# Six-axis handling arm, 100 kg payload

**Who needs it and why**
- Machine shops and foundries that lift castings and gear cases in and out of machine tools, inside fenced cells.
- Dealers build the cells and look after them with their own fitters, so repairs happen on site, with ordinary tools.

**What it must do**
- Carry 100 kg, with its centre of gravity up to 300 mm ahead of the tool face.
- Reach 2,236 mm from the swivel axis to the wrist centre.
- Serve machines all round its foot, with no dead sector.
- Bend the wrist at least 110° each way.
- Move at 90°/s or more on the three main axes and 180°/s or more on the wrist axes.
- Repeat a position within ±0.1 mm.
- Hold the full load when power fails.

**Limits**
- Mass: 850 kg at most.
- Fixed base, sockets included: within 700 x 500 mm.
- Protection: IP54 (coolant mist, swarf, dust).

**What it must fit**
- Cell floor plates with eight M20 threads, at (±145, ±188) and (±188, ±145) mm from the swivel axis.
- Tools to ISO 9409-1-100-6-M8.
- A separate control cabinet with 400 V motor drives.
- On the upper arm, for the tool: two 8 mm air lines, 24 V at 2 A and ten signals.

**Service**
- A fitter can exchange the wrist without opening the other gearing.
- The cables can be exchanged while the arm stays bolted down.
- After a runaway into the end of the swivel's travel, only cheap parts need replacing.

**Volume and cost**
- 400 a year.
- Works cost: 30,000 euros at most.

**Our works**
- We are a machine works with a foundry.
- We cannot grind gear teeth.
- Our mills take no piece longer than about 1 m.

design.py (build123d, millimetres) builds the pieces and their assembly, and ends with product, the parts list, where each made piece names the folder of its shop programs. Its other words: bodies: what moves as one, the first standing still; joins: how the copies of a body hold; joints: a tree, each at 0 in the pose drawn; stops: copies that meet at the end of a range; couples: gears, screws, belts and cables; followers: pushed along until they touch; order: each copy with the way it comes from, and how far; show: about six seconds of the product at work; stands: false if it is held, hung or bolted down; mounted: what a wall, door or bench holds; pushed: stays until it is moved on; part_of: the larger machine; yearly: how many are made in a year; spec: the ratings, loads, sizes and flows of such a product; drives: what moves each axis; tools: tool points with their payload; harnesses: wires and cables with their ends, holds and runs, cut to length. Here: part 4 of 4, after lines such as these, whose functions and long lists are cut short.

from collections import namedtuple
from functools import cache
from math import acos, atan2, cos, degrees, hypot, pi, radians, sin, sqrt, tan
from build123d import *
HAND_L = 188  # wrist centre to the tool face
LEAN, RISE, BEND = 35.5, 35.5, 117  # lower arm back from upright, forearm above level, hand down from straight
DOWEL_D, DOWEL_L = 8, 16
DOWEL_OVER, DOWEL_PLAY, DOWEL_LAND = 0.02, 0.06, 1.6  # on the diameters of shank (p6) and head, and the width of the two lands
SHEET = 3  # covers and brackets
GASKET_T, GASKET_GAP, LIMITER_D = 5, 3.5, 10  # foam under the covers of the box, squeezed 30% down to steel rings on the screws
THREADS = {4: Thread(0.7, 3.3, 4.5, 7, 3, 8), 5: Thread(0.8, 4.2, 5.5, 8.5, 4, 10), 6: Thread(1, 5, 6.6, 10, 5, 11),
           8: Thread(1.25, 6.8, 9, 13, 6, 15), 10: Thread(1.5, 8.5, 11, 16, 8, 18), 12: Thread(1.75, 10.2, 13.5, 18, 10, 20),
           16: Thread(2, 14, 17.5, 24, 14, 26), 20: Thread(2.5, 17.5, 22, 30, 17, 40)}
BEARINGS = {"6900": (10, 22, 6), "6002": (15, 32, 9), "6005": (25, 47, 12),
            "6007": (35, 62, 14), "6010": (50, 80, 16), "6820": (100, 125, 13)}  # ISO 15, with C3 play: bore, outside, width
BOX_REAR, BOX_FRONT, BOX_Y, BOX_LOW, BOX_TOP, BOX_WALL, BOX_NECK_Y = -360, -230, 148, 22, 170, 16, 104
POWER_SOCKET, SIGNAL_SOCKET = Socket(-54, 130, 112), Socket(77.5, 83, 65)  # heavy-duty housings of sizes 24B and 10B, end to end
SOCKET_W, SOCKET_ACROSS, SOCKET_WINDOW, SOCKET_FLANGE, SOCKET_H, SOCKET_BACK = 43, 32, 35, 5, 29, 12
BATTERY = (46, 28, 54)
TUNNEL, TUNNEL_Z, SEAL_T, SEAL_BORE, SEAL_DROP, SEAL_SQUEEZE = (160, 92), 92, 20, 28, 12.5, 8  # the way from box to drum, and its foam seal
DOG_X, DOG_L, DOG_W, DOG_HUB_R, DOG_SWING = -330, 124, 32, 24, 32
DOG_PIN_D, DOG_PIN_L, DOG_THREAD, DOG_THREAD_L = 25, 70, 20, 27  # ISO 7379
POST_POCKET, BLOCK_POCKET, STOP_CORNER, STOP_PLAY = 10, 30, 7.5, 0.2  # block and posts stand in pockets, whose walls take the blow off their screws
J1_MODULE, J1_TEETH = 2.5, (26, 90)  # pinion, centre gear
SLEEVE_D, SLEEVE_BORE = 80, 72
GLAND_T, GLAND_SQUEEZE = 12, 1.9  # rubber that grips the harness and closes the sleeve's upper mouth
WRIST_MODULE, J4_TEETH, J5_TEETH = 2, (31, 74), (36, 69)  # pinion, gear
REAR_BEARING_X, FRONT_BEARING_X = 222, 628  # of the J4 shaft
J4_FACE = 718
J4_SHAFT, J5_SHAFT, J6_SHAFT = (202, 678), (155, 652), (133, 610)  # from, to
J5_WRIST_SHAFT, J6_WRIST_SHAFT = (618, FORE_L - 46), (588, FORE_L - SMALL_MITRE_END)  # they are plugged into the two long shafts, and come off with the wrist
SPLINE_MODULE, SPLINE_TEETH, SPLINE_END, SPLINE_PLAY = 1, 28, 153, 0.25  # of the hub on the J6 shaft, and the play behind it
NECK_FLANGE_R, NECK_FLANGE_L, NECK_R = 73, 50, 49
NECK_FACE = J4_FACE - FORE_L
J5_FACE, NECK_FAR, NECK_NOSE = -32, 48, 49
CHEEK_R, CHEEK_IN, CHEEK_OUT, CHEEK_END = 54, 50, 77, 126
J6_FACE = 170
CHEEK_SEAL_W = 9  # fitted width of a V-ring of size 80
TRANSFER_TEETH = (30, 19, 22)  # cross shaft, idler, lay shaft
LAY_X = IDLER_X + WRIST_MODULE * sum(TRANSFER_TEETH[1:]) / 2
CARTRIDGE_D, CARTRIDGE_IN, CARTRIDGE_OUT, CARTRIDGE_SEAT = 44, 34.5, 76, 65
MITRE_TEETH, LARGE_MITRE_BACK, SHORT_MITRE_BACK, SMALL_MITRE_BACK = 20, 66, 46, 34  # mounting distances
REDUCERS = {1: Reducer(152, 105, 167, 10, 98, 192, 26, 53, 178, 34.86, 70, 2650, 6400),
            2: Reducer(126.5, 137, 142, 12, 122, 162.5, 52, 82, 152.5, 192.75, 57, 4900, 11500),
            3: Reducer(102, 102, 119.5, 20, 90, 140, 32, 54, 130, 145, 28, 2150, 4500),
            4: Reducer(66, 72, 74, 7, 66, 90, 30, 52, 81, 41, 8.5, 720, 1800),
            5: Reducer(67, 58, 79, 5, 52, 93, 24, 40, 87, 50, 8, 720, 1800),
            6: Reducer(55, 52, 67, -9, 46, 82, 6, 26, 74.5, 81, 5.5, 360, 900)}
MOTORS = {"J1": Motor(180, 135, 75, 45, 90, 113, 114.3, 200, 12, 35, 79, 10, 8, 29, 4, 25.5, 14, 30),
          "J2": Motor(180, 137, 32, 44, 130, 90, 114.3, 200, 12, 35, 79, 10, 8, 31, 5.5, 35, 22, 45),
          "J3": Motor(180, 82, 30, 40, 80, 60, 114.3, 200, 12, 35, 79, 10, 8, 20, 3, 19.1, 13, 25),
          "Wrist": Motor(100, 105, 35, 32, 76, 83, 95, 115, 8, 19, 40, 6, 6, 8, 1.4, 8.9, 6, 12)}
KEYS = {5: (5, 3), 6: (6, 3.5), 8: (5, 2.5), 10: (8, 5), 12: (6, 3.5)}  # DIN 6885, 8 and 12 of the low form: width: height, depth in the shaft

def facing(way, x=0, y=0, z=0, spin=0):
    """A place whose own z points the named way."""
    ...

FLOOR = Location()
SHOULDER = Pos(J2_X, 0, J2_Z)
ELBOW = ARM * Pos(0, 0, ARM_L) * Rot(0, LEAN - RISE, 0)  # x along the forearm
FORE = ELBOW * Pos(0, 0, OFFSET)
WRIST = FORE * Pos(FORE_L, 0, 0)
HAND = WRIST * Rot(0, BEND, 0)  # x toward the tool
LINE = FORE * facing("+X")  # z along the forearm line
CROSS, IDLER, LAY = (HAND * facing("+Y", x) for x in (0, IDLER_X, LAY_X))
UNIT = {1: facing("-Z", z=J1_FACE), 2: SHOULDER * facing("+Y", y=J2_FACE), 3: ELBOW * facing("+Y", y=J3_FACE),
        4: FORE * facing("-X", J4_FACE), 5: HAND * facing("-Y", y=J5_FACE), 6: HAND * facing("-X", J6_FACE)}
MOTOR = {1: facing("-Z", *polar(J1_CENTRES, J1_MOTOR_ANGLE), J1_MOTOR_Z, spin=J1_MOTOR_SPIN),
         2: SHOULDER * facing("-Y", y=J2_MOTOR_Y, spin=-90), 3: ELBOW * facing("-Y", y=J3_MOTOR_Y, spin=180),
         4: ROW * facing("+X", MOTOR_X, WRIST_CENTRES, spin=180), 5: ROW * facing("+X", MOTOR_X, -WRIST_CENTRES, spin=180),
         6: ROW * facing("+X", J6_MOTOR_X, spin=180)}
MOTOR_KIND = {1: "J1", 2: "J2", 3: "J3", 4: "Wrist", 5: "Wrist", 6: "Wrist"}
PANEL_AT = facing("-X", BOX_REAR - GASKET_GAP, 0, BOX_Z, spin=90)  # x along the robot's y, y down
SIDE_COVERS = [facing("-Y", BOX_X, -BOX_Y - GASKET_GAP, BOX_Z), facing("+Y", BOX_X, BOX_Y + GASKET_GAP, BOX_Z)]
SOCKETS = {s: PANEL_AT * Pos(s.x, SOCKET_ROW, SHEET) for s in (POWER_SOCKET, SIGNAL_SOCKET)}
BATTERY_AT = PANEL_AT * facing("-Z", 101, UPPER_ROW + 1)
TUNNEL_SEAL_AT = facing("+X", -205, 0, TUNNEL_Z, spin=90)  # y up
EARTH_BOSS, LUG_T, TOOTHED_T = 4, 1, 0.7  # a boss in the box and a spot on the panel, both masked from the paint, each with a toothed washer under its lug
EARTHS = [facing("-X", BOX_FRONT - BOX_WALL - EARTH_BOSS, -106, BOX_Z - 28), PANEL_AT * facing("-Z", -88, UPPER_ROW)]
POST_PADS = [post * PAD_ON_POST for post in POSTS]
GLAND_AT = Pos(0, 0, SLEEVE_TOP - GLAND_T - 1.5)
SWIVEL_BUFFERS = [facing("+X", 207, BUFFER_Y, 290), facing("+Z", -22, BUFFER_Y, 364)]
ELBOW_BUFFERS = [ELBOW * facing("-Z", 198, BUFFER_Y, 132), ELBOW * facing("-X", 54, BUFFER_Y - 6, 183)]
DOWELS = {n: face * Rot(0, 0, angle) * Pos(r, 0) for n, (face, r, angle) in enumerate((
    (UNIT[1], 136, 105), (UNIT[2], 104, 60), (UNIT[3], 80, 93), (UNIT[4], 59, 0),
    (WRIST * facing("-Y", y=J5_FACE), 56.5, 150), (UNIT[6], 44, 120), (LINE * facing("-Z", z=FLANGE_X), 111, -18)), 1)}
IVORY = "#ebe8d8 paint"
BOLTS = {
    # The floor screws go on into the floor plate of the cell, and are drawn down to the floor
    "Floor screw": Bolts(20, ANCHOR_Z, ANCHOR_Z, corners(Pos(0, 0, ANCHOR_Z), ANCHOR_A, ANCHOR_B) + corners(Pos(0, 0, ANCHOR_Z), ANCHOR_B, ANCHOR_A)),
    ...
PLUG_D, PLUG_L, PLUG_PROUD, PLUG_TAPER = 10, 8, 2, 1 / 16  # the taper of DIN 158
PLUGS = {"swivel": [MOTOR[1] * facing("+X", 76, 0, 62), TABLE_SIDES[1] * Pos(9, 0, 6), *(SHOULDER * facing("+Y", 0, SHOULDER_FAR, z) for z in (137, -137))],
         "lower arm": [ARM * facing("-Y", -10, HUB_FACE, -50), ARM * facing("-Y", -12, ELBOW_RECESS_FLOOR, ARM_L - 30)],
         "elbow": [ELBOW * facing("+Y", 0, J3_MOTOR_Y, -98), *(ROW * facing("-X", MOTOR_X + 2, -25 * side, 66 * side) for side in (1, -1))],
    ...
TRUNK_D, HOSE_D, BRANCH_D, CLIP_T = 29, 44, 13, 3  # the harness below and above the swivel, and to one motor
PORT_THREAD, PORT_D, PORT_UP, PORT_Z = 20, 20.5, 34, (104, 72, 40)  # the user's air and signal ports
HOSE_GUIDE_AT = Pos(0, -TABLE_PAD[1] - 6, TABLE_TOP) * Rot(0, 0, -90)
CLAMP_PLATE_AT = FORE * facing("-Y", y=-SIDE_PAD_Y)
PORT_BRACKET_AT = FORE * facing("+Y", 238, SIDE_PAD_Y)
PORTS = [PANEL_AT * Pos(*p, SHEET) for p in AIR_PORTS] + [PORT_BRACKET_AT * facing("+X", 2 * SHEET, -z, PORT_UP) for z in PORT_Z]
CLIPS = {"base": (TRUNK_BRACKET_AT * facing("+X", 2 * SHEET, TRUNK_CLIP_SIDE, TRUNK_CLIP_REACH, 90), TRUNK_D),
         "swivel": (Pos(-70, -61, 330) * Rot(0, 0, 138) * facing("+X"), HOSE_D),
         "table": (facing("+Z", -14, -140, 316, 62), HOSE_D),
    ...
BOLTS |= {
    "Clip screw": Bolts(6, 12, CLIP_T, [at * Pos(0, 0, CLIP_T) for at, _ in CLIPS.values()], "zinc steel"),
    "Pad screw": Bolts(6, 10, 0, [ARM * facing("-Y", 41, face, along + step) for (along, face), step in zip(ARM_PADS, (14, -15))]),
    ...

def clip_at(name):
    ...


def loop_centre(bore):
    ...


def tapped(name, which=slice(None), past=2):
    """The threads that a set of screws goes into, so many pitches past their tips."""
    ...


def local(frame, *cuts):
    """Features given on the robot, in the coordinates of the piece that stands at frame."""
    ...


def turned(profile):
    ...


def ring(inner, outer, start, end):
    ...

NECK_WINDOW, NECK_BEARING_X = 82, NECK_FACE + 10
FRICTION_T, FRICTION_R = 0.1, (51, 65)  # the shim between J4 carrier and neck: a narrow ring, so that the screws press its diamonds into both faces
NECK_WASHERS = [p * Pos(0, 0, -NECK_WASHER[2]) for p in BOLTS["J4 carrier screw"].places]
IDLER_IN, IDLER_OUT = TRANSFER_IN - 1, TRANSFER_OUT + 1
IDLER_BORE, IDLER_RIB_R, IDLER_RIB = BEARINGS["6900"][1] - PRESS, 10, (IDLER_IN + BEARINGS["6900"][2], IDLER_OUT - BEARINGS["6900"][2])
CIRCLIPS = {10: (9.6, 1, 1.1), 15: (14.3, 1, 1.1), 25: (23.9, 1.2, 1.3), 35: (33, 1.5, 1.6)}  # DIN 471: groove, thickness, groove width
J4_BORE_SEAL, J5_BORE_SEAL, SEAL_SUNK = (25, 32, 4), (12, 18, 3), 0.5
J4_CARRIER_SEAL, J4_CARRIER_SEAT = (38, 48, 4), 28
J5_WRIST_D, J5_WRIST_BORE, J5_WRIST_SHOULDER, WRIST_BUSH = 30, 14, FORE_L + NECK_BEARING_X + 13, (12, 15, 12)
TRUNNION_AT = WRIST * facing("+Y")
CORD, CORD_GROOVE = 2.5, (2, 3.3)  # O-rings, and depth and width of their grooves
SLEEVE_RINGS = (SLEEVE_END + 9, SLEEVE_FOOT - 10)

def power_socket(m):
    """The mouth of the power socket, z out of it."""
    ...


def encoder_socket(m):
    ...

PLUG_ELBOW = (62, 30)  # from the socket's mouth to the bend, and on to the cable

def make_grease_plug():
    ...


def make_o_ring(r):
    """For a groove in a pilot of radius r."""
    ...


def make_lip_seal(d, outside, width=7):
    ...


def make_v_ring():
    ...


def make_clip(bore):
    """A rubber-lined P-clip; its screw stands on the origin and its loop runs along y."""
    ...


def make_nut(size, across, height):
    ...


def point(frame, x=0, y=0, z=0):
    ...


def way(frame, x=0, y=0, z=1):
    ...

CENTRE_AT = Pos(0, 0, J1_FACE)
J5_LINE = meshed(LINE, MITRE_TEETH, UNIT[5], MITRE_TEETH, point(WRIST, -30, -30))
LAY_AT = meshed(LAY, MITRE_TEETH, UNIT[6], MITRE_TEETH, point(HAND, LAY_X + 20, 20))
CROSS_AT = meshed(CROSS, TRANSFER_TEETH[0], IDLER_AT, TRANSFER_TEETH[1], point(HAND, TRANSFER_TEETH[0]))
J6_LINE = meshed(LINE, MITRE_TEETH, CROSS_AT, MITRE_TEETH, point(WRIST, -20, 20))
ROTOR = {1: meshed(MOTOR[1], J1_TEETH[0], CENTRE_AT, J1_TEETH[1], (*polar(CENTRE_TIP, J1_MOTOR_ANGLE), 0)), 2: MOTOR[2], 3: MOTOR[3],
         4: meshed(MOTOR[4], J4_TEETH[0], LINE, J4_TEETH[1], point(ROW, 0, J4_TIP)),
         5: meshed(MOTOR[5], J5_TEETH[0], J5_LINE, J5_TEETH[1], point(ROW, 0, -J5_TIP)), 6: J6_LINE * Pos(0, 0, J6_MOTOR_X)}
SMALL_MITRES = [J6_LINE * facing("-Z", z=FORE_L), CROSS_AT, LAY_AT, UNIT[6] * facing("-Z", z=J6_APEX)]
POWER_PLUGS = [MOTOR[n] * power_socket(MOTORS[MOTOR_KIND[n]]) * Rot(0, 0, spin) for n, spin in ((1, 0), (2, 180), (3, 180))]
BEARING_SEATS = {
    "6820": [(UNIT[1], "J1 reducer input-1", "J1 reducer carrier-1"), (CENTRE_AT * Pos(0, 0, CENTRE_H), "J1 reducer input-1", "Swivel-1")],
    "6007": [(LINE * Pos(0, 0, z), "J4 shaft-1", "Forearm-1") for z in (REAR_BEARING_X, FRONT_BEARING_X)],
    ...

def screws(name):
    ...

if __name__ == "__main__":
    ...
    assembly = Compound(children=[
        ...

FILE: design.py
        *[at * Pos(0, 0, CARTRIDGE_OUT) * ring(7.6, 10, 0, 0.5) for at in (CROSS, LAY)],  # Shim 15
        SMALL_MITRES[0] * Pos(0, 0, SMALL_MITRE_BACK) * ring(7.6, 10, 0, 0.5),  # Shim 15-6
        IDLER * ring(5.1, 6.5, *IDLER_RIB),  # Shim 10-1
        LINE * Pos(0, 0, FRONT_BEARING_X - 9) * make_lip_seal(35, 52),  # J4 shaft seal-1
        WRIST * facing("+X", NECK_FACE + 1) * make_lip_seal(25, 47),  # J5 shaft seal-1
        LINE * Pos(0, 0, J4_SHAFT[1] - J4_BORE_SEAL[2] - SEAL_SUNK) * make_lip_seal(*J4_BORE_SEAL),  # J4 bore seal-1
        UNIT[4] * Pos(0, 0, J4_CARRIER_SEAT - J4_CARRIER_SEAL[2]) * make_lip_seal(*J4_CARRIER_SEAL),  # J4 carrier seal-1
        LINE * Pos(0, 0, J5_WRIST_SHAFT[1] - J5_BORE_SEAL[2] - SEAL_SUNK) * make_lip_seal(*J5_BORE_SEAL),  # J5 bore seal-1
        WRIST * facing("+X", NECK_NOSE) * turned([(0, 0), (23.5, 0), (23.5, -7, 1), (21, -7), (21, -2), (0, -2)]),  # Sealing cap-1
        TRUNNION_AT * Pos(0, 0, CHEEK_IN - CHEEK_SEAL_W) * make_v_ring(),  # Cheek seal-1
        *[UNIT[1] * Pos(0, 0, z) * make_o_ring(SLEEVE_D / 2) for z in SLEEVE_RINGS],  # Sleeve O-ring
        *[at * make_grease_plug() for places in PLUGS.values() for at in places],  # Grease plug
        *[at * make_clip(bore) for at, bore in CLIPS.values() if bore == TRUNK_D],  # Trunk clip
        *[at * make_clip(bore) for at, bore in CLIPS.values() if bore == HOSE_D],  # Hose clip
        *[at * make_clip(bore) for at, bore in CLIPS.values() if bore == BRANCH_D],  # Branch clip
        *[at * facing("-Z", z=-SHEET) * make_nut(6, 10, 5.2) for at in (CLIPS["base"][0], CLIPS["elbow"][0], CLIPS["ports"][0])],  # Clip nut
        *screws("Floor screw"),  # Floor screw
        *screws("Floor cover screw"),  # Floor cover screw
        *screws("Side cover screw"),  # Side cover screw
        *screws("Panel screw"),  # Panel screw
        *screws("Socket screw"),  # Socket screw
        *screws("Earth screw"),  # Earth screw
        *screws("Battery screw"),  # Battery screw
        *screws("Trunk bracket screw"),  # Trunk bracket screw
        *screws("Box screw"),  # Box screw
        *screws("Post screw"),  # Post screw
        *screws("Stop pad screw"),  # Stop pad screw
        *screws("Block screw"),  # Block screw
        *screws("Sleeve screw"),  # Sleeve screw
        *screws("Liner screw"),  # Liner screw
        *screws("J1 ring screw"),  # J1 ring screw
        *screws("J1 carrier screw"),  # J1 carrier screw
        *screws("J2 ring screw"),  # J2 ring screw
        *screws("J2 carrier screw"),  # J2 carrier screw
        *screws("J3 ring screw"),  # J3 ring screw
        *screws("J3 carrier screw"),  # J3 carrier screw
        *screws("J3 small carrier screw"),  # J3 small carrier screw
        *screws("Motor screw"),  # Motor screw
        *screws("Wrist motor screw"),  # Wrist motor screw
        *screws("J1 pinion screw"),  # J1 pinion screw
        *screws("Input screw"),  # Input screw
        *screws("Wrist pinion screw"),  # Wrist pinion screw
        *screws("Forearm screw"),  # Forearm screw
        *screws("J4 ring screw"),  # J4 ring screw
        *screws("J4 carrier screw"),  # J4 carrier screw
        *screws("J5 carrier screw"),  # J5 carrier screw
        *screws("Round cover screw"),  # Round cover screw
        *screws("Trunnion screw"),  # Trunnion screw
        *screws("Cartridge screw"),  # Cartridge screw
        *screws("Oblong cover screw"),  # Oblong cover screw
        *screws("J6 ring screw"),  # J6 ring screw
        *screws("Tool flange screw"),  # Tool flange screw
        *screws("Clip screw"),  # Clip screw
        *screws("Pad screw"),  # Pad screw
        *screws("Hose guide screw"),  # Hose guide screw
        *screws("Bracket screw"),  # Bracket screw
    ])


# ================================================================ product
def copies(name, *numbers):
    """Copies by their numbers; all copies of a screw if none are given."""
    return [f"{name}-{k}" for k in numbers or range(1, len(BOLTS[name].places) + 1)]


def one(*names):
    return [f"{name}-1" for name in names]


def motor(n, *parts):
    return [f"{MOTOR_KIND[n]} motor {part}-{max(n - 3, 1)}" for part in parts or ("stator", "brake", "encoder")]


def reducer(n, *parts):
    return [f"J{n} reducer {part}-1" for part in parts]


def plugs(*names):
    owners = [name for name, places in PLUGS.items() for _ in places]
    return [f"Grease plug-{k}" for k, owner in enumerate(owners, 1) if owner in names]


def female(frame, *cuts):
    return [{"male": False, "d": c.thread, "pitch": THREADS[c.thread].pitch, "from": point(p), "to": point(p, z=-c.tapped)} for c in local(frame, *cuts) for p in c.places]


def thread(d, start, end, male=True, pitch=None):
    return [{"male": male, "d": d, "pitch": pitch or THREADS[d].pitch, "from": [0, 0, start], "to": [0, 0, end]}]


def made(material, finish, *names):
    return {name: {"folder": name.lower().replace(" ", "_"), "material": material, "finish": finish} for name in names}


def bought(name, finish="steel", material="steel C45", **more):
    return {"bought": name, "finish": finish, "material": material, **more}


BLACK, AMBER, RUBBER = "#121212 paint", "#dcd27c plastic", ("black rubber", "rubber NBR")
CARRIER_THREADS = {1: ["Sleeve screw"], 2: ["J2 carrier screw"], 3: ["J3 carrier screw", "J3 small carrier screw"], 4: ["J4 carrier screw"], 5: [], 6: ["Tool flange screw"]}
INPUT_GRAMS = {1: 1700, 2: 950, 3: 950, 4: 280, 5: 220, 6: 70}
pieces = {
    **made("ductile iron", IVORY, "Base", "Swivel", "Lower arm", "Elbow housing"),
    **made("aluminium A356", IVORY, "Forearm", "Wrist neck", "Wrist fork", "Oblong cover"),
    **made("aluminium 6061-T6", IVORY, "Round cover"),
    **made("steel DC01", IVORY, "Floor cover", "Side cover", "Connector panel", "Clamp plate"),
    **made("steel DC01", BLACK, "Port bracket"),
    **made("steel DC01", "zinc steel", "Hose guide", "Trunk bracket"),
    **made("structural steel S355", "zinc steel", "Large end washer", "Small end washer"),
    **made("steel C45", IVORY, "Stop post"),
    **made("steel C45", "blackened steel", "Stop block", "Tool flange", "Cable sleeve"),
    **made("cast steel", BLACK, "Stop dog"),
    **made("mild steel S235", "#7d7436 paint", "Stop pad"),
    **made("steel C45", "steel", "Trunnion", "Cartridge"),
    **made("alloy steel 42CrMo4", "steel", "J4 shaft", "J5 shaft", "J6 shaft", "J5 wrist shaft", "J6 wrist shaft", "Cross shaft", "Idler pin"),
    **made("alloy steel 42CrMo4", "steel", "Centre gear", "J1 pinion", "J4 pinion", "J5 pinion", "J4 gear", "J5 gear", "Cross gear", "Idler gear", "Lay gear"),
    **made("case-hardening steel 16MnCr5", "steel", "Spline hub"),
    **made("acetal (POM)", "white plastic", "Glide sheet", "Sleeve liner"),
    **made("foam", "black rubber", "Tunnel seal"),
    **made("rubber NBR", "black rubber", "Sleeve gland"),
    **made("foam", "#d6d3c4 plastic", "Side gasket", "Panel gasket"),
    **{name: {"bought": f"ISO4762 M{b.size}x{b.length}", "finish": b.finish} for name, b in BOLTS.items()},
    **{f"Key {w}": bought(f"parallel key DIN 6885-{part} A {w}x{KEYS[w][0]}x{length}") for w, length, part in ((12, 24, 3), (10, 56, 1), (8, 16, 3), (6, 25, 1), (5, 14, 1))},
    "Short key": bought("parallel key DIN 6885-1 A 5x5x12"),
    "Dowel": bought(f"hardened diamond locating pin {DOWEL_D}x{DOWEL_L} with collar, shank p6, head {DOWEL_D - DOWEL_PLAY:g}", material="tool steel O1"),
    **{f"Circlip {d}": bought(f"circlip DIN 471 {d}", "blackened steel", "spring steel", flexible=True) for d in CIRCLIPS},
    **{f"J{n} O-ring": {"bought": f"ORING {2 * (r.ring - CORD_GROOVE[0]):g}x{CORD}"} for n, r in REDUCERS.items()},
    "Sleeve O-ring": {"bought": f"ORING {SLEEVE_D - 2 * CORD_GROOVE[0]}x{CORD}"},
    "Circlip 47": bought("circlip DIN 472 47", "blackened steel", "spring steel", flexible=True),
    "Snap ring": bought("snap ring for bores SB 32", "blackened steel", "spring steel", flexible=True),
    "Shim 25": bought("shim ring 25x32x0.5"),
    "Shim 15": bought("shim ring 15x20x0.5"),
    "Shim 10": bought("shim ring 10x13x1"),
    "Spacer ring": bought(f"spacer ring 6.4x{LIMITER_D}x{GASKET_GAP}", "zinc steel"),
    "Floor washer": {"bought": "ISO7089 M20", "finish": "zinc steel"},
    "Neck washer": bought("hardened washer ISO 7092 8, 300 HV", "zinc steel"),
    "Toothed washer": bought("serrated lock washer DIN 6798 A 6.4", "zinc steel", "spring steel"),
    "Clip nut": {"bought": "ISO4032 M6"},
    "Panel nut": {"bought": "ISO4032 M6"},
    "Socket nut": {"bought": "ISO4032 M4"},
    "Grease plug": bought(f"hexagon socket taper screw plug M{PLUG_D}x1.5, {PLUG_L} long", "blackened steel", threads=thread(PLUG_D, PLUG_PROUD, PLUG_PROUD - PLUG_L)),
    "Dog pin": bought(f"shoulder screw ISO 7379 {DOG_PIN_D}x{DOG_PIN_L} M{DOG_THREAD}", "blackened steel", threads=thread(DOG_THREAD, 0, -DOG_THREAD_L)),
    "Large mitre gear": bought("mitre gear m3 z20, case-hardened and lapped, bore 25, long hub with a 32 seat and its ring groove"),
    "Short mitre gear": bought("mitre gear m3 z20, case-hardened and lapped, bore 25, short hub"),
    "Small mitre gear": bought("mitre gear m2 z20, case-hardened and lapped, bore 15"),
    "Coupling": bought(f"hardened spline coupling m{SPLINE_MODULE} z{SPLINE_TEETH}, with a keyed 19 bore and a set screw on the motor's side"),
    "Steady bush": bought("wrapped plain bush ISO 3547 15x17x15, lined with PTFE"),
    "Wrist bush": bought("sintered bronze bush DIN 1850-3 {}x{}x{}".format(*WRIST_BUSH), "bronze", "sintered bronze"),
    "J4 shaft seal": bought("lip seal DIN 3760 35x52x7 NBR", *RUBBER),
    "J5 shaft seal": bought("lip seal DIN 3760 25x47x7 NBR", *RUBBER),
    **{f"J{n} bore seal": bought("slim lip seal G {}x{}x{} NBR".format(*sizes), *RUBBER) for n, sizes in ((4, J4_BORE_SEAL), (5, J5_BORE_SEAL))},
    "J4 carrier seal": bought("slim lip seal G {}x{}x{} NBR".format(*J4_CARRIER_SEAL), *RUBBER),
    "Friction shim": bought(f"diamond-coated friction shim {2 * FRICTION_R[0]}x{2 * FRICTION_R[1]}x{FRICTION_T}, with holes for twelve M8 screws and a dowel"),
    "Sealing cap": bought("end cap seal 47x7 NBR", *RUBBER),
    "Cheek seal": bought("V-ring seal 80 NBR", *RUBBER),
    "Buffer": bought("polyurethane buffer 58x48 with M10 stud", AMBER, "TPU", grams=170, threads=thread(10, 0, -15)),
    "Trunk clip": bought(f"rubber-lined P-clip DIN 3016 {TRUNK_D}", "zinc steel", grams=45),
    "Hose clip": bought(f"rubber-lined P-clip DIN 3016 {HOSE_D}", "zinc steel", grams=40),
    "Branch clip": bought(f"rubber-lined P-clip DIN 3016 {BRANCH_D}", "zinc steel", grams=20),
    "Power plug": bought("angled motor power plug, size 22, 6 poles, 500 V 35 A", BLACK, "aluminium A380", grams=160),
    "Panel socket": bought("keyed heavy-duty bulkhead socket, size 24B, with gasket, lever and earthed frame; six modules: 3 x 4 poles 40 A, 3 x 8 poles 16 A, 500 V", "zinc steel", "aluminium A380", grams=380),
    "Signal socket": bought("keyed heavy-duty bulkhead socket, size 10B, with gasket and lever; three modules of 17 poles, 160 V 10 A", "zinc steel", "aluminium A380", grams=210),
    "Tool socket": bought("panel socket M20, 12 poles, 60 V 3 A", "zinc steel", "brass C360", grams=40, threads=thread(PORT_THREAD, 0, -18, pitch=1)),
    "Air fitting": bought("push-in bulkhead fitting for 8 mm hose", "zinc steel", "brass C360", grams=45, threads=thread(PORT_THREAD, 0, -18, pitch=1)),
    "Bulkhead nut": bought("bulkhead nut M20x1", "zinc steel", "brass C360", threads=thread(PORT_THREAD, 0, 5, False, 1)),
    "Battery pack": bought("encoder battery pack, primary lithium cells 3.6 V with protection diode and fuse, in a case with brass inserts", "black plastic", "ABS", grams=150, threads=female(BATTERY_AT, tapped("Battery screw"))),
}
pieces["Floor screw"] = bought("socket head anchor screw M20, class 12.9", "blackened steel", hosted=True, threads=thread(20, 0, -BOLTS["Floor screw"].length))
for name, (d, outside, width) in BEARINGS.items():
    kind = {"bought": f"BEARING {name}"} if d <= 25 else bought(f"ball bearing {name}-2RS {d}x{outside}x{width}", material="bearing steel 100Cr6")
    pieces |= {f"Bearing {name} {side}": kind for side in ("inner", "outer")}
for n, r in REDUCERS.items():
    name, grams = f"J{n} cycloidal reducer with main bearings and oil seal, {r.ratio}:1, {r.rated} N m", r.kg * 1000 - INPUT_GRAMS[n]
    pieces[f"J{n} reducer ring"] = bought(name, IVORY, grams=round(grams * 0.2))
    pieces[f"J{n} reducer carrier"] = bought(name, grams=round(grams * 0.8), threads=female(UNIT[n], *map(tapped, CARRIER_THREADS[n])))
    pieces[f"J{n} reducer input"] = bought(name, grams=INPUT_GRAMS[n])
for kind, m in MOTORS.items():
    name = f"AC servo motor 400 V {m.kw} kW {m.torque} N m {m.amps} A, 4000 rpm at most, with 24 V brake that holds {m.holds} N m, absolute encoder and shaft seal"
    for part, share in (("stator", 0.56), ("brake", 0.15), ("encoder", 0.03)):
        pieces[f"{kind} motor {part}"] = bought(name, BLACK, grams=round(m.kg * 1000 * share))
    pieces[f"{kind} motor rotor"] = bought(name, grams=round(m.kg * 260), threads=thread(m.thread, m.reach, m.reach - 20, False))

bodies = {
    "base": one("Base"),
    "stop dog": one("Stop dog"),
    "swivel": one("Swivel", "Dowel", "Stop block", "Cable sleeve", "Sleeve liner", "Sleeve gland", "Hose guide", "J2 O-ring") + reducer(1, "carrier") + reducer(2, "ring") + motor(1) + motor(2)
    + [c for name in ("Block screw", "Sleeve screw", "Liner screw", "J1 carrier screw", "J2 ring screw", "Hose guide screw") for c in copies(name)] + copies("Motor screw", *range(1, 9))
    + [c for name in ("Buffer", "Power plug", "Sleeve O-ring", "Hose clip") for c in copies(name, 1, 2)] + plugs("swivel") + copies("Branch clip", 1, 3) + copies("Clip screw", 2, 3, 8, 10),
    "J1 centre gear": one("Centre gear", "Key 12") + reducer(1, "input"),
    "J1 rotor": motor(1, "rotor") + one("J1 pinion", "Key 10", "Large end washer", "J1 pinion screw"),
    "J2 rotor": motor(2, "rotor") + reducer(2, "input") + ["Key 10-2", "Input screw-1"],
    "lower arm": one("Lower arm") + copies("Dowel", 2, 3) + reducer(2, "carrier") + reducer(3, "carrier") + plugs("lower arm") + copies("Hose clip", 3, 4) + copies("Clip screw", 4, 5)
    + [c for name in ("J2 carrier screw", "J3 carrier screw", "J3 small carrier screw", "Pad screw") for c in copies(name)],
    "upper arm": one("Elbow housing", "Forearm", "Clamp plate", "Port bracket", "Tool socket", "J3 O-ring", "J4 O-ring", "J4 shaft seal") + reducer(3, "ring") + reducer(4, "ring")
    + [c for n in (3, 4, 5, 6) for c in motor(n)] + [c for name in ("J3 ring screw", "J4 ring screw", "Wrist motor screw", "Forearm screw", "Bracket screw") for c in copies(name)]
    + copies("Motor screw", 9, 10, 11, 12) + copies("Buffer", 3, 4) + copies("Air fitting", 3, 4) + copies("Bulkhead nut", 3, 4, 5)
    + ["Power plug-3", "Branch clip-2", "Dowel-7"] + plugs("elbow", "forearm") + copies("Clip nut", 2, 3) + copies("Hose clip", 5, 6) + copies("Clip screw", 6, 7, 9),
    "J3 rotor": motor(3, "rotor") + reducer(3, "input") + ["Key 10-3", "Input screw-2"],
    "J4 rotor": motor(4, "rotor") + one("J4 pinion", "Key 6", "Small end washer", "Wrist pinion screw"),
    "J4 shaft": one("J4 shaft", "J4 gear", "Circlip 35", "Circlip 47", "J4 bore seal") + reducer(4, "input") + copies("Key 8", 1, 2),
    "wrist": one("Wrist neck", "Friction shim", "J4 carrier seal", "Trunnion", "J5 shaft seal", "Sealing cap", "Cheek seal") + reducer(4, "carrier") + reducer(5, "carrier")
    + copies("Dowel", 4, 5) + copies("Neck washer", *range(1, 13)) + plugs("neck") + [c for name in ("J4 carrier screw", "J5 carrier screw", "Trunnion screw") for c in copies(name)],
    "J5 rotor": motor(5, "rotor") + ["J5 pinion-1", "Key 6-2", "Small end washer-2", "Wrist pinion screw-2"],
    "J5 shaft": one("J5 shaft", "J5 gear", "Steady bush", "J5 wrist shaft", "Wrist bush", "J5 bore seal", "Large mitre gear", "Snap ring")
    + copies("Key 8", 3, 4) + copies("Circlip 25", 1, 2, 3) + copies("Shim 25", 1, 2),
    "J5 input": reducer(5, "input") + ["Short mitre gear-1", "Key 8-5", "Shim 25-3", "Circlip 15-3"],
    "hand": one("Wrist fork", "Round cover", "Oblong cover", "Cartridge", "Idler pin", "Shim 10", "Circlip 10", "J6 O-ring") + reducer(5, "ring") + reducer(6, "ring") + copies("J5 O-ring", 1, 2)
    + plugs("fork", "round cover", "oblong cover") + [c for name in ("Round cover screw", "Oblong cover screw", "Cartridge screw", "J6 ring screw") for c in copies(name)],
    "J6 rotor": motor(6, "rotor") + one("Coupling", "Spline hub", "J6 shaft", "J6 wrist shaft", "Small mitre gear") + ["Key 6-3", "Key 5-1", "Key 5-5", "Shim 15-6", "Circlip 15-4"],
    "J6 cross shaft": one("Cross shaft", "Cross gear", "Circlip 15") + ["Small mitre gear-2", "Circlip 15-5", "Key 5-2", "Short key-1"] + copies("Shim 15", 1, 4),
    "J6 idler": one("Idler gear"),
    "J6 lay shaft": ["Cross shaft-2", "Lay gear-1", "Circlip 15-2", "Small mitre gear-3", "Circlip 15-6", "Key 5-3", "Short key-2"] + copies("Shim 15", 2, 5),
    "J6 input": reducer(6, "input") + ["Small mitre gear-4", "Circlip 15-7", "Key 5-4", "Shim 15-3", "Circlip 10-2"],
    "flange": ["Tool flange-1", "Dowel-6"] + reducer(6, "carrier") + copies("Tool flange screw"),
}
joins = [[a, b, "press"] for a, b in (
    ("Centre gear-1", "J1 reducer input-1"), ("J4 gear-1", "J4 shaft-1"), ("J4 reducer input-1", "J4 shaft-1"), ("J5 gear-1", "J5 shaft-1"), ("Steady bush-1", "J5 shaft-1"),
    ("Coupling-1", "Wrist motor rotor-3"), ("Spline hub-1", "J6 shaft-1"), ("Large mitre gear-1", "J5 wrist shaft-1"), ("Short mitre gear-1", "J5 reducer input-1"),
    ("Small mitre gear-1", "J6 wrist shaft-1"), ("Small mitre gear-2", "Cross shaft-1"), ("Small mitre gear-3", "Cross shaft-2"), ("Small mitre gear-4", "J6 reducer input-1"),
    ("Cross gear-1", "Cross shaft-1"), ("Lay gear-1", "Cross shaft-2"), ("Idler pin-1", "Wrist fork-1"),
    *((f"Dowel-{n}", *reducer(n, "carrier")) for n in REDUCERS), ("Dowel-7", "Elbow housing-1"),
    ("J4 shaft seal-1", "Forearm-1"), ("J5 shaft seal-1", "Wrist neck-1"), ("Sealing cap-1", "Wrist neck-1"), ("Cheek seal-1", "Wrist neck-1"), ("Tunnel seal-1", "Base-1"),
    ("J4 carrier seal-1", "J4 reducer carrier-1"), ("J4 bore seal-1", "J4 shaft-1"), ("J5 bore seal-1", "J5 wrist shaft-1"), ("Wrist bush-1", "J5 wrist shaft-1"), ("Sleeve gland-1", "Cable sleeve-1"),
    *((f"Power plug-{n}", *motor(n, "stator")) for n in (1, 2, 3)))]  # plugs and coupling are pushed on, and locked by their own ring nuts and set screw
joins += [[a, b, "glue"] for a, b in (("Side gasket-1", "Side cover-1"), ("Side gasket-2", "Side cover-2"), ("Panel gasket-1", "Connector panel-1"))]  # self-adhesive
for name, seats in BEARING_SEATS.items():
    for k, (_, *mates) in enumerate(seats, 1):
        for side, mate in zip(("inner", "outer"), mates):
            next(b for b in bodies.values() if mate in b).append(f"Bearing {name} {side}-{k}")
            joins.append([f"Bearing {name} {side}-{k}", mate, "press"])


def hinge(name, on, frame, moves=None, span=None):
    return {"name": name, "type": "hinge", "on": on, "moves": moves or name, "at": point(frame), "axis": way(frame), **({"range": list(span)} if span else {})}


joints = [
    hinge("J1", "base", CENTRE_AT, "swivel", (-180, 180)),
    hinge("J2", "swivel", SHOULDER * facing("-Y"), "lower arm", (-155 - LEAN, 90 - LEAN)),
    hinge("J3", "lower arm", ELBOW * facing("-Y"), "upper arm", (-80, 130)),  # with J2, -235 to 220 against the floor
    hinge("J4", "upper arm", LINE * Pos(0, 0, J4_FACE), "wrist", (-360, 360)),
    hinge("J5", "wrist", WRIST * facing("-Y"), "hand", (BEND - 125, BEND + 125)),
    hinge("J6", "hand", HAND * facing("+X", J6_FACE), "flange", (-360, 360)),
    hinge("stop dog", "base", Pos(DOG_X, 0, BOX_TOP), span=(-DOG_SWING, DOG_SWING)),
    hinge("J1 centre gear", "swivel", CENTRE_AT),
    *(hinge(f"J{n} rotor", "swivel" if n < 3 else "upper arm", MOTOR[n]) for n in range(1, 6)),
    hinge("J6 rotor", "wrist", MOTOR[6]),  # it runs in its motor on the upper arm, on the axis of J4, and is counted from the wrist
    hinge("J4 shaft", "upper arm", LINE * Pos(0, 0, REAR_BEARING_X)),
    hinge("J5 shaft", "wrist", WRIST * facing("+X", NECK_BEARING_X)),
    hinge("J5 input", "hand", UNIT[5]),  # it runs in the carrier on the wrist, on the axis of J5, and is counted from the hand
    hinge("J6 cross shaft", "wrist", CROSS * Pos(0, 0, CARTRIDGE_IN)),
    hinge("J6 idler", "hand", IDLER * Pos(0, 0, IDLER_IN)),
    hinge("J6 lay shaft", "hand", LAY * Pos(0, 0, CARTRIDGE_IN)),
    hinge("J6 input", "hand", HAND * facing("+X", LAY_X + CARTRIDGE_IN)),
]


def couple(follows, drive, ratio, *between, **more):
    return {"follows": follows, "drive": drive, "ratio": ratio, "between": list(between), **more}


# Each train is given with the other axes still: J4 also turns the J5 pinion, and J5 the transfer gears of J6
couples = [
    couple("J1 centre gear", "J1", -REDUCERS[1].ratio, *reducer(1, "input", "carrier"), unit=True),
    couple("J1 rotor", "J1 centre gear", J1_TEETH[1] / J1_TEETH[0], "J1 pinion-1", "Centre gear-1"),
    couple("J2 rotor", "J2", REDUCERS[2].ratio, *reducer(2, "input", "carrier"), unit=True),
    couple("J3 rotor", "J3", -REDUCERS[3].ratio, *reducer(3, "input", "carrier"), unit=True),
    couple("J4 shaft", "J4", REDUCERS[4].ratio, *reducer(4, "input", "carrier"), unit=True),
    couple("J4 rotor", "J4 shaft", -J4_TEETH[1] / J4_TEETH[0], "J4 pinion-1", "J4 gear-1"),
    couple("J5 input", "J5", -REDUCERS[5].ratio - 1, *reducer(5, "input", "carrier"), unit=True),
    couple("J5 shaft", "J5 input", REDUCERS[5].ratio / (REDUCERS[5].ratio + 1), "Large mitre gear-1", "Short mitre gear-1"),  # 1:1, less the turn of the hand
    couple("J5 rotor", "J5 shaft", -J5_TEETH[1] / J5_TEETH[0], "J5 pinion-1", "J5 gear-1"),
    couple("J6 input", "J6", REDUCERS[6].ratio, *reducer(6, "input", "carrier"), unit=True),
    couple("J6 lay shaft", "J6 input", -1, "Small mitre gear-3", "Small mitre gear-4"),
    couple("J6 idler", "J6 lay shaft", -TRANSFER_TEETH[2] / TRANSFER_TEETH[1], "Idler gear-1", "Lay gear-1"),
    couple("J6 cross shaft", "J6 idler", -TRANSFER_TEETH[1] / TRANSFER_TEETH[0], "Cross gear-1", "Idler gear-1"),
    couple("J6 rotor", "J6 cross shaft", 1, "Small mitre gear-1", "Small mitre gear-2"),
]

EFFICIENCY = 0.85
# Ratio of the gears before the reducer, degrees a second. A drive gives what the weaker of motor and reducer does.
# The J2 motor gives 5730 N m at the joint, against 5200 with the arm level and the wrist at its rated moment; at top speed, 3530 rpm, it induces 340 V.
RATINGS = {1: (J1_TEETH[1] / J1_TEETH[0], 140), 2: (1, 110), 3: (1, 140), 4: (J4_TEETH[1] / J4_TEETH[0], 200), 5: (J5_TEETH[1] / J5_TEETH[0], 200),
           6: (0.9 * TRANSFER_TEETH[2] / TRANSFER_TEETH[0], 300)}  # J6 loses a tenth more in its four meshes
drives = [{"joint": f"J{n}", "by": motor(n, "stator", "rotor"), "rated": min(round(MOTORS[MOTOR_KIND[n]].torque * gears * REDUCERS[n].ratio * EFFICIENCY), REDUCERS[n].rated),
           "peak": REDUCERS[n].peak, "speed": speed, "brake": True, **({"with": "J4"} if n > 4 else {})} for n, (gears, speed) in RATINGS.items()]


# ---------------------------------------------------------------- order of assembly
def put(what, frame=None, travel=0):
    """A step that comes in along the frame's z, from +z, or from -z if the travel is negative."""
    step = {"put": [what] if isinstance(what, str) else what}
    return step | {"from": way(frame, z=travel), "travel": abs(travel)} if frame is not None else step


def led(what, frame, travel, side):
    """A step that comes from the side, and then along the frame's z."""
    return {"put": [what], "path": [[travel * v for v in way(frame)], list(Vector(side).normalized() * 200)]}


def aside(name, steps, frame, travel):
    return [{"group": name, "steps": steps}, put(f"@{name}", frame, travel)]


def screw_in(name, *numbers):
    return put(copies(name, *numbers), BOLTS[name].places[numbers[0] - 1 if numbers else 0], BOLTS[name].length + 2)


def one_by_one(name):
    return [screw_in(name, k + 1) for k in range(len(BOLTS[name].places))]


def bearing(name, k, frame, travel):
    return put([f"Bearing {name} inner-{k}", f"Bearing {name} outer-{k}"], frame, travel)


def key_in(name, frame):
    return put(name, frame * facing("+X"), 8)


def dowel_in(n):
    return put(f"Dowel-{n}", DOWELS[n], -DOWEL_L)


def plug_steps(*names):
    return [put(copy, at, 12) for name in names for copy, at in zip(plugs(name), PLUGS[name])]


def stretch(*names):
    return {"put": list(names), "in_place": "opened"}


def motor_steps(n, key, *fittings):
    first = 4 * ((n - 1) % 3) + 1
    return [*aside(f"J{n} motor", [put(motor(n) + motor(n, "rotor")), key_in(key, ROTOR[n]), *(put(f, MOTOR[n], 90) for f in fittings)], MOTOR[n], -160),
            screw_in("Motor screw" if n < 4 else "Wrist motor screw", *range(first, first + 4))]


def cartridge_steps(holder, k, at):
    return aside(holder.lower(), [put(f"{holder}-1"), bearing("6002", 2 * k - 1, at, -20), put(f"Cross shaft-{k}", at, 70), bearing("6002", 2 * k, at, 30),
                                  put(f"Shim 15-{k}", at, -25), key_in(f"Key 5-{k + 1}", at), put(f"Small mitre gear-{k + 1}", at, -25), put(f"Circlip 15-{k + 4}", at, -10)], at, 80)


def clip_steps(name, copy):
    return [put(copy, CLIPS[name][0], 20), screw_in("Clip screw", clip_at(name).stop)]


def post_steps(k):
    return [{"group": f"post {k}", "steps": [put(f"Stop post-{k}"), put(f"Stop pad-{k}", POST_PADS[k - 1], 20), screw_in("Stop pad screw", k)]},
            led(f"@post {k}", FLOOR, POST_POCKET + 2, (-1, 0, 0))]


def port_steps(copy, k):
    return [put(copy, PORTS[k], 25), put(f"Bulkhead nut-{k + 1}", PORTS[k], -20)]


def gasket_steps(copy, at, numbers):
    return [put(copy, at, -160), put(copies("Spacer ring", *numbers), at, -10)]


def side_cover_steps(k, at):
    four = range(4 * k - 3, 4 * k + 1)
    return [*aside(f"side cover {k}", [put(f"Side cover-{k}"), *gasket_steps(f"Side gasket-{k}", at, four)], at, 20), screw_in("Side cover screw", *four)]


# The large mitre gear comes in by the neck's window. Both mitre gears are pressed on through the nose while the shaft's far end stands on the anvil, so that no force passes a bearing.
wrist_steps = [
    put("Wrist neck-1"), *plug_steps("neck"),
    *aside("J5 wrist shaft", [put("J5 wrist shaft-1"), put("Wrist bush-1", LINE, -20), put("J5 bore seal-1", LINE, 10), bearing("6005", 3, LINE, 40), put("Shim 25-2", LINE, 30),
                              key_in("Key 8-4", J5_LINE)], LINE, 470),
    {"put": ["Large mitre gear-1"], "path": [[39 * v for v in way(LINE)], [0, -90, 0]]},
    bearing("6005", 2, LINE, -130), put("Circlip 25-2", LINE, -120), put("J5 shaft seal-1", LINE, -120),
    *aside("J6 wrist shaft", [put("J6 wrist shaft-1"), bearing("6002", 7, LINE, 40), put("Shim 15-6", LINE, 30), key_in("Key 5-1", J6_LINE)], LINE, 500),
    put("Snap ring-1", LINE, 100), put("Small mitre gear-1", LINE, 100), put("Circlip 15-4", LINE, 80),
    put("Sealing cap-1", LINE, 20), put("Cheek seal-1", CROSS, 20),
    *aside("fork", [put("Wrist fork-1"), *plug_steps("fork")], HAND * facing("+X"), 220),
    *aside("J5 reducer", [put(reducer(5, "ring", "carrier", "input")), stretch("J5 O-ring-1", "J5 O-ring-2"), dowel_in(5), bearing("6005", 4, UNIT[5], -50), put("Shim 25-3", UNIT[5], -40),
                          key_in("Key 8-5", UNIT[5]) | {"travel": 4}, put("Short mitre gear-1", UNIT[5], -40), bearing("6002", 6, UNIT[5], 20), put("Circlip 15-3", UNIT[5], 10)], UNIT[5], 60),
    screw_in("J5 carrier screw"), put("Round cover-1", UNIT[5], 40), screw_in("Round cover screw"),
    *cartridge_steps("Trunnion", 1, CROSS_AT), screw_in("Trunnion screw"), bearing("6010", 1, CROSS, 40),
    *cartridge_steps("Cartridge", 2, LAY_AT), screw_in("Cartridge screw"),
    put("Idler pin-1", IDLER, 30), put(copies("Shim 15", 4, 5), CROSS, 30), key_in("Short key-1", CROSS_AT), key_in("Short key-2", LAY_AT), put(one("Cross gear", "Lay gear"), CROSS, 30),
    *aside("idler", [put("Idler gear-1"), bearing("6900", 1, IDLER, -20), put("Shim 10-1", IDLER, 20), bearing("6900", 2, IDLER, 20)], IDLER, 30),
    put(["Circlip 15-1", "Circlip 15-2", "Circlip 10-1"], CROSS, 10), put("Oblong cover-1", CROSS, 40), screw_in("Oblong cover screw"),
    *aside("J6 reducer", [put(reducer(6, "ring", "carrier", "input")), stretch("J6 O-ring-1"), dowel_in(6), bearing("6002", 5, UNIT[6], 40), put("Shim 15-3", UNIT[6], 30),
                          key_in("Key 5-4", UNIT[6]) | {"travel": 4}, put("Small mitre gear-4", UNIT[6], 30), put("Circlip 15-7", UNIT[6], 10),
                          bearing("6900", 3, UNIT[6], -20), put("Circlip 10-2", UNIT[6], -10)], UNIT[6], -60),
    screw_in("J6 ring screw"), put("Tool flange-1", UNIT[6], -30), screw_in("Tool flange screw"),
]

forearm_steps = [
    put("Forearm-1"), put("J4 shaft seal-1", LINE, 60), bearing("6007", 2, LINE, 60), put("J4 shaft-1", LINE, -480), put("Circlip 35-1", LINE, 50), bearing("6007", 1, LINE, -50),
    key_in("Key 8-1", LINE), key_in("Key 8-2", LINE), put("J4 gear-1", LINE, -40),
    *aside("J5 shaft", [put("J5 shaft-1"), put("Steady bush-1", LINE, -250), put("Circlip 25-3", LINE, -60), bearing("6005", 1, LINE, -60)], LINE, -490),
    put("Circlip 47-1", LINE, -50), put("Shim 25-1", LINE, -60), key_in("Key 8-3", J5_LINE), put("J5 gear-1", LINE, -60), put("Circlip 25-1", LINE, -40), put("J4 bore seal-1", LINE, 10),
    *aside("J6 shaft", [put("J6 shaft-1"), key_in("Key 5-5", J6_LINE), put("Spline hub-1", LINE, -30)], LINE, -470),
    put("J4 reducer input-1", LINE, 50), *aside("J4 reducer", [put(reducer(4, "ring", "carrier")), stretch("J4 O-ring-1"), dowel_in(4)], LINE, 70), screw_in("J4 ring screw"),
    put("J4 carrier seal-1", LINE, 40),
]
# The wrist goes on, and is exchanged, as one sealed unit by its twelve screws, each time on a new friction shim; its greased splines are turned into mesh at fork and flange.
wrist_fitting = [
    put("Friction shim-1", LINE, 30), *aside("wrist", wrist_steps, LINE, 140),
    *(led(f"{name}-{k}", at, 70, at.position - LINE.position - Vector(way(LINE)) * (J4_FACE + NECK_FLANGE_L - 8)) for k, at in enumerate(NECK_WASHERS, 1) for name in ("Neck washer", "J4 carrier screw")),
]
elbow_steps = [
    put("Elbow housing-1"), dowel_in(7), *aside("J3 reducer", [put(reducer(3, "ring", "carrier")), stretch("J3 O-ring-1"), dowel_in(3)], UNIT[3], -200), screw_in("J3 ring screw"),
    *(put(f"Buffer-{k}", at, 18) for k, at in enumerate(ELBOW_BUFFERS, 3)),
    *motor_steps(3, "Key 10-3", "J3 reducer input-1", "Input screw-2"),
]
# The wrist motors go on after the forearm, one by one, each with its brake lifted, so that its pinion or spline turns into mesh.
wrist_motor_steps = [
    *motor_steps(4, "Key 6-1", "J4 pinion-1", "Small end washer-1", "Wrist pinion screw-1"),
    *motor_steps(5, "Key 6-2", "J5 pinion-1", "Small end washer-2", "Wrist pinion screw-2"),
    *motor_steps(6, "Key 6-3", "Coupling-1"),
]
panel_steps = [
    put("Connector panel-1"), put(one("Panel socket", "Signal socket"), PANEL_AT, 20), screw_in("Socket screw"), put(copies("Socket nut", *range(1, 9)), PANEL_AT, -8),
    *port_steps("Air fitting-1", 0), *port_steps("Air fitting-2", 1), put("Toothed washer-2", EARTHS[1], 10), screw_in("Earth screw", 2), put("Panel nut-3", PANEL_AT, 10),
    *aside("trunk bracket", [put("Trunk bracket-1"), *clip_steps("base", "Trunk clip-1"), put("Clip nut-1", CLIPS["base"][0], -8)], PANEL_AT, -20),
    screw_in("Trunk bracket screw"), put(copies("Panel nut", 1, 2), PANEL_AT, -8),
    put("Battery pack-1", BATTERY_AT, 20), screw_in("Battery screw"), *gasket_steps("Panel gasket-1", PANEL_AT, range(9, 15)),
]
# The J1 input stands on the anvil by itself while its bearings and the centre gear are pressed on; then it is pushed into the carrier by hand.
j1_input_steps = [put(reducer(1, "input")), bearing("6820", 1, FLOOR, 70), key_in("Key 12-1", UNIT[1]), put("Centre gear-1", FLOOR, 60), bearing("6820", 2, FLOOR, 20)]
# The base stands on an open trestle until the floor cover is on, so that it is reached from below.
order = [
    put("Base-1"), screw_in("Box screw"),
    *aside("J1 reducer", [put(reducer(1, "ring", "carrier")), stretch("J1 O-ring-1", "J1 O-ring-2"), dowel_in(1), *aside("J1 input", j1_input_steps, FLOOR, 50)], FLOOR, 80),
    screw_in("J1 ring screw"),
    *aside("swivel", [put("Swivel-1"), put("Stop block-1", FLOOR, -BLOCK_POCKET - 10), screw_in("Block screw")], FLOOR, 120), screw_in("J1 carrier screw"),
    *aside("sleeve", [put("Cable sleeve-1"), stretch("Sleeve O-ring-1", "Sleeve O-ring-2")], FLOOR, -340), screw_in("Sleeve screw"),
    put("Sleeve liner-1", FLOOR, -320), screw_in("Liner screw"),
    *motor_steps(1, "Key 10-1", "J1 pinion-1", "Large end washer-1", "J1 pinion screw-1"),
    *aside("J2 reducer", [put(reducer(2, "ring", "carrier")), stretch("J2 O-ring-1"), dowel_in(2)], UNIT[2], -200), screw_in("J2 ring screw"),
    *motor_steps(2, "Key 10-2", "J2 reducer input-1", "Input screw-1"),
    *(put(f"Buffer-{k}", at, 20) for k, at in enumerate(SWIVEL_BUFFERS, 1)),
    put("Lower arm-1", UNIT[2], -150), screw_in("J2 carrier screw"),
    *aside("elbow", elbow_steps, UNIT[3], 250), screw_in("J3 carrier screw"), screw_in("J3 small carrier screw"),
    *aside("forearm", forearm_steps, LINE, 160), *one_by_one("Forearm screw"), *wrist_motor_steps, *wrist_fitting,
    put("Stop dog-1", FLOOR * facing("-X"), 120), put("Dog pin-1", FLOOR, DOG_PIN_L + DOG_THREAD_L + 5),
    *post_steps(1), *post_steps(2), screw_in("Post screw"),
    put("Hose guide-1", HOSE_GUIDE_AT, 20), screw_in("Hose guide screw"),
    put("Clamp plate-1", CLAMP_PLATE_AT, 20), screw_in("Bracket screw", 1, 2),
    *aside("port bracket", [put("Port bracket-1"), *clip_steps("ports", "Branch clip-2"), put("Clip nut-3", CLIPS["ports"][0], -8)], PORT_BRACKET_AT, 20), screw_in("Bracket screw", 3, 4),
    *port_steps("Air fitting-3", 2), *port_steps("Air fitting-4", 3), *port_steps("Tool socket-1", 4),
    *plug_steps("base", "swivel", "lower arm", "elbow", "forearm", "round cover", "oblong cover"),
    put("Tunnel seal-1", TUNNEL_SEAL_AT, -200), {"put": ["Sleeve gland-1"], "path": [[0, 0, GLAND_T + 5], [0, 8, 0], [0, 0, 150]]},
    put("Toothed washer-1", EARTHS[0], 10), screw_in("Earth screw", 1),
    *aside("panel", panel_steps, PANEL_AT, 170),
    screw_in("Panel screw"), screw_in("Pad screw"), *(put(f"Power plug-{k}", at, 20) for k, at in enumerate(POWER_PLUGS, 1)),
    led("Hose clip-1", CLIPS["swivel"][0], 3, (-1, -1.2, 0.3)), screw_in("Clip screw", 2),
    *(step for k, name in enumerate(list(CLIPS)[2:7], 2) for step in clip_steps(name, f"Hose clip-{k}")), put("Clip nut-2", CLIPS["elbow"][0], -8),
    *clip_steps("shoulder", "Branch clip-1"), led("Branch clip-3", FLOOR, 3, way(MOTOR[1], 1, 0, 0)), screw_in("Clip screw", 10),
    put("Glide sheet-1", FLOOR, -80), put("Floor cover-1", FLOOR, -80), screw_in("Floor cover screw"),
    *(step for k, at in enumerate(SIDE_COVERS) for step in side_cover_steps(k + 1, at)),
    *(put(f"Floor washer-{k}", FLOOR, 20) for k in range(1, 9)), *one_by_one("Floor screw"),
]

# ---------------------------------------------------------------- wiring
# All rails come from the cabinet through the two sockets of the base; the arm holds no boards but those in its encoders.
#   Motors    three phases of 400 V from one servo drive each, 14, 22 and 13 A for J1 to J3 and 6 A for the wrist (thrice that at peaks): fine-stranded PTFE wires in closed sleeves
#   Brakes    24 V, 0.9 A each, from the cabinet's brake outputs: a pair beside each motor's phases
#   Encoders  5 V, 0.15 A each, and a data pair to the drive's input: encoder cables; 3.6 V from the battery pack keeps the turn counts
#   Tool      24 V, 2 A, in a pair of wires, and ten signals from the cabinet's I/O in two cables; air at 6 bar in two hoses
#   Fuses     each rail has its breaker in the cabinet; earth comes by the leading contacts of the power socket's frame to the base and the panel, and by a contact beside its phases to every motor
#   Stop      the buttons on pendant and cabinet open the drives' contactors and the brake rail, and the springs close all six brakes
def along(frame):
    return {"at": point(frame), "along": way(frame)}


def end(on, by, frame, **more):
    return {"on": on, "by": by, "at": point(frame), "out": way(frame), **more}


def contacts(socket, copy, x, poles, amps, mm2):
    return end("Connector panel-1", f"heavy-duty {poles}", SOCKETS[socket] * facing("-Z", x, 0, -SOCKET_BACK), drawn=copy, amps=amps, mm2=mm2, keyed="housing size")


ends = {
    "power": contacts(POWER_SOCKET, "Panel socket-1", -POWER_SOCKET.window / 4, 14, 40, 6),  # three modules of 4 poles, for J1 to J3; 13 and 14 are the frame's earth terminals
    "wrist power": contacts(POWER_SOCKET, "Panel socket-1", POWER_SOCKET.window / 4, 24, 16, 4),  # three modules of 8 poles, each for a wrist motor and two brakes
    "signal": contacts(SIGNAL_SOCKET, "Signal socket-1", 0, 51, 10, 2.5),
    "earth": end("Earth screw-1", "ring M6", EARTHS[0] * facing("+X", z=TOOTHED_T), row=way(EARTHS[0])),
    "panel earth": end("Earth screw-2", "ring M6", EARTHS[1] * Rot(0, 0, 35) * facing("-X", z=TOOTHED_T), row=way(EARTHS[1])),
    "battery": end("Battery pack-1", "JST PHD 12", BATTERY_AT * Pos(0, 0, BATTERY[2]), row=[0, 1, 0]),
    **{f"air {k}": end(f"Air fitting-{k}", "fitting", at * facing("-Z", z=-18), **({"after": f"Bulkhead nut-{k}"} if k < 3 else {})) for k, at in enumerate(PORTS[:4], 1)},
    "tool": end("Port bracket-1", "M17 12", PORTS[4] * facing("-Z", z=-18), drawn="Tool socket-1", fitted_in_place=True),
}
# The way in which each angled plug sends its cable, in the motor's frame: power, encoder.
EXITS = {1: (None, None), 2: (None, (0, -1, 0)), 3: (None, (0, -1, 0)), 4: ((0, 1, 1), (0, 1, 1)), 5: ((0, -1, 0), (0, -1, 0)), 6: ((0, 0, 1), (0, -1, 2))}
for n, (power_exit, encoder_exit) in EXITS.items():
    m = MOTORS[MOTOR_KIND[n]]
    ends[f"M{n}"] = (end(*motor(n, "stator"), "M23 6", POWER_PLUGS[n - 1] * facing("+Y", 0, PLUG_ELBOW[1], PLUG_ELBOW[0]), drawn=f"Power plug-{n}", amps=35, mm2=10) if n < 4 else
                     end(*motor(n, "stator"), "M17 6", MOTOR[n] * power_socket(m), exit=way(MOTOR[n], *power_exit), keyed="insert clocked for each axis"))
    ends[f"E{n}"] = end(*motor(n, "encoder"), "M12 8", MOTOR[n] * encoder_socket(m), keyed="lead length and sleeve number",
                        **({"exit": way(MOTOR[n], *encoder_exit)} if encoder_exit else {}))
CLIP_COPIES = one("Trunk clip") + copies("Hose clip", *range(1, 7)) + copies("Branch clip", 1, 2, 3)
holds = {
    **{name: {"by": copy, **along(at * loop_centre(bore))} for copy, (name, (at, bore)) in zip(CLIP_COPIES, CLIPS.items())},
    "box": {"by": "Tunnel seal-1", **along(TUNNEL_SEAL_AT * Pos(0, -SEAL_DROP, SEAL_T / 2))},
    "top": {"by": "Sleeve gland-1", **along(GLAND_AT * Pos(0, 0, GLAND_T / 2))},
    "J2 fork": along(facing("+X", 140, 187, 355)),
    "J3 fork": along(ELBOW * facing("-X", -10, 172, 122)),
}


def covered(cover, *via):
    return {"via": list(via), "cover": cover}


# Under J1 the trunk lies in a greased loop on the glide sheet, and rises through the liner to the gland; its leads lie loose in a closed sleeve, so that each bends and twists by itself.
# None is thicker than the 8 mm hoses, which bear a radius of 40 and 250 degrees a metre each way. The loop also gives the slack to draw the panel out.
# Under each clip the leads are packed to its bore with rubber strip
HOSE = f"grey sleeve {HOSE_D - 1}"
runs = [
    ["power", 157, "base"], ["wrist power", 129, "base"], ["signal", 155, "base"], ["air 1", 130, "base"], ["air 2", 145, "base"],
    ["battery", 110, "signal"], ["earth", 165, "power"], ["panel earth", 110, "power"], ["base", 36.5, "box"],
    covered("sleeve", "box", 696, [-125, -36, 74], [-80, -93, 59], [-10, -106, 47], [66, -69, 47], [98, -11, 64], [69, 22, 92], [17, 15, 130], [-9, 4, 190], [-8, -1, 254], "top"),
    covered("sleeve", "top", 130, "swivel"), covered("sleeve", "top", 140, "shoulder"),
    covered("sleeve", "swivel", 228, [-128, -66, 364], [-166, -30, 362], "pedestal"),
    covered("sleeve", "pedestal", 298, [-252, 130, 395], [-290, 125, 470], "M1"), ["pedestal", 362, [-246, 120, 420], [-246, 55, 520], [-222, 20, 595], "E1"],
    covered("sleeve", "shoulder", 171, [60, 168, 365], "J2 fork"), covered("sleeve", "J2 fork", 134, "M2"), ["J2 fork", 204, "E2"],
    covered(HOSE, "swivel", 172, [-100, -118, 352], "table"),
    covered(HOSE, "table", 600, [61, -200, 341], [145, -200, 359], [221, -200, 409], [259, -200, 476], [265, -195, 549], "arm low"),
    covered(HOSE, "arm low", 423, "arm high"),
    covered(HOSE, "arm high", 612, *(point(ELBOW, x, -178, z) for x, z in ((-76, -86), (-79, 5), (-30, 84), (35, 161))), "elbow"),
    covered(HOSE, "elbow", 250, point(FORE, 128, -172, 85), point(FORE, 165, -122, 148), "eye"),
    covered("sleeve", "eye", 295, point(FORE, 112, 55, 140), "M5"), ["eye", 378, point(FORE, 75, 70, 150), "E5"],
    covered("sleeve", "eye", 250, point(FORE, 130, 40, 125), "M6"), ["eye", 380, point(FORE, 110, 75, 120), point(FORE, 20, 92, 70), "E6"],
    covered("sleeve", "eye", 295, point(FORE, 140, 60, 112), "M4"), ["eye", 340, point(FORE, 100, 50, 100), "E4"],
    *(["eye", length, point(FORE, 160, 50, 150), point(FORE, 140, 140, z + 20), name] for name, length, z in zip(("air 3", "air 4"), (320, 335), PORT_Z)),
    covered("sleeve", "eye", 355, point(FORE, 160, 50, 150), point(FORE, 140, 140, PORT_Z[2] + 20), "tool"),
    covered("sleeve", "eye", 380, point(FORE, 150, 90, 130), point(FORE, 135, 170, 30), "ports", 215, point(ELBOW, 100, 172, 118), "J3 fork"),
    covered("sleeve", "J3 fork", 255, "M3"), ["J3 fork", 140, "E3"],
]
cables = [{"kind": "black PU hose", "d": 8, "from": f"air {k}", "to": f"air {k + 2}"} for k in (1, 2)]
wires = [["PE", f"power.{pin}", f"{lug}.1", "6 mm2 green-yellow flex"] for pin, lug in ((13, "earth"), (14, "panel earth"))]


def cable(first, stop, cores, pin=1):
    return {"kind": "3x2x0.25 screened robot cable", "d": 4.8, "from": "signal", "to": stop, "cores": [[net, str(first + k), str(pin + k), *rest] for k, (net, *rest) in enumerate(cores)]}


def loose(start, first, stop, pin, mm2, leads):
    return [[net, f"{start}.{first + k}", f"{stop}.{pin + k}", f"{mm2} mm2 {colour} PTFE flex 600 V", load] for k, (net, colour, load) in enumerate(leads)]


PHASE_MM2 = {"J1": 4, "J2": 6, "J3": 4, "Wrist": 1.5}  # good for 30, 39 and 16 A without end
wires += loose("signal", 37, "tool", 1, 0.75, [("TOOL24V", "red", 2), ("TOOL0V", "blue", 2)])
cables += [cable(38 + first, "tool", [(f"IO{k}", "white", 0.1) for k in range(first, first + 5)], 2 + first) for first in (1, 6)]
for n, kind in MOTOR_KIND.items():
    first, module, amps = 6 * n - 5, (n - 1) % 3, MOTORS[kind].amps
    phases = [(f"U{n}", "red", amps), (f"V{n}", "white", amps), (f"W{n}", "black", amps), ("PE", "green-yellow", 0)]
    brake = [(f"BRAKE{n}+", "yellow", 0.9), (f"BRAKE{n}-", "blue", 0.9)]
    backup = [("BAT+", "orange", 0.001), ("BAT-", "brown", 0.001)]
    wires += loose(*(("power", 4 * module + 1) if n < 4 else ("wrist power", 8 * module + 1)), f"M{n}", 1, PHASE_MM2[kind], phases)
    wires += loose("wrist power", 8 * module + (7 if n < 4 else 5), f"M{n}", 5, 0.75, brake)
    cables.append(cable(first, f"E{n}", [("+5V", "red", 0.15), ("0V", "black", 0.15), (f"DATA{n}+", "blue", 0.02), (f"DATA{n}-", "white", 0.02), *backup]))
    wires += [[net, f"battery.{2 * n - 1 + k}", f"signal.{first + 4 + k}", f"AWG26 {colour}", load] for k, (net, colour, load) in enumerate(backup)]
harness = {"name": "Arm", "ends": ends, "holds": holds, "runs": runs, "wires": wires, "cables": cables}

product = {
    "name": "OTC Daihen FD-V100 six-axis handling robot",
    "yearly": 400,
    "pieces": pieces,
    "bodies": bodies,
    "joins": joins,
    "joints": joints,
    "couples": couples,
    "followers": [{"joint": "stop dog", "between": ["Stop dog-1", "Stop block-1"], "pushed": True}],
    "stops": [{"joint": "stop dog", "at": at, "between": ["Stop dog-1", pad]} for at, pad in ((-DOG_SWING, "Stop pad-1"), (DOG_SWING, "Stop pad-2"))],
    "drives": drives,
    "tools": [{"on": "Tool flange-1", "at": point(HAND, HAND_L), "payload_kg": 100}],
    "order": order,
    "harnesses": [harness],
    "show": [{"move": {"J1": -50, "J2": -65, "J3": 10, "J5": 46.5, "J6": 90}, "seconds": 1.5},
             {"move": {"J1": -50, "J2": -35, "J3": 10, "J5": 16.5, "J6": 90}, "seconds": 0.8},
             {"move": {"J1": 60, "J2": -55, "J3": 20, "J4": 90, "J5": 150, "J6": -90}, "seconds": 2},
             {"move": {"J1": 0, "J2": 0, "J3": 0, "J4": 0, "J5": 0, "J6": 0}, "seconds": 1.7}],
    "stands": False,
    "mounted": one("Base"),
    "part_of": "fenced robot cell with a steel floor plate and a control cabinet",
    "spec": {"grams": 770000, "ip": 54, "mates": [["Tool flange-1", "PCD 100"]],
             "loads": [{"on": "Tool flange-1", "newtons": 981, "way": [0, 0, -1], "at": point(HAND, HAND_L)}]},
}
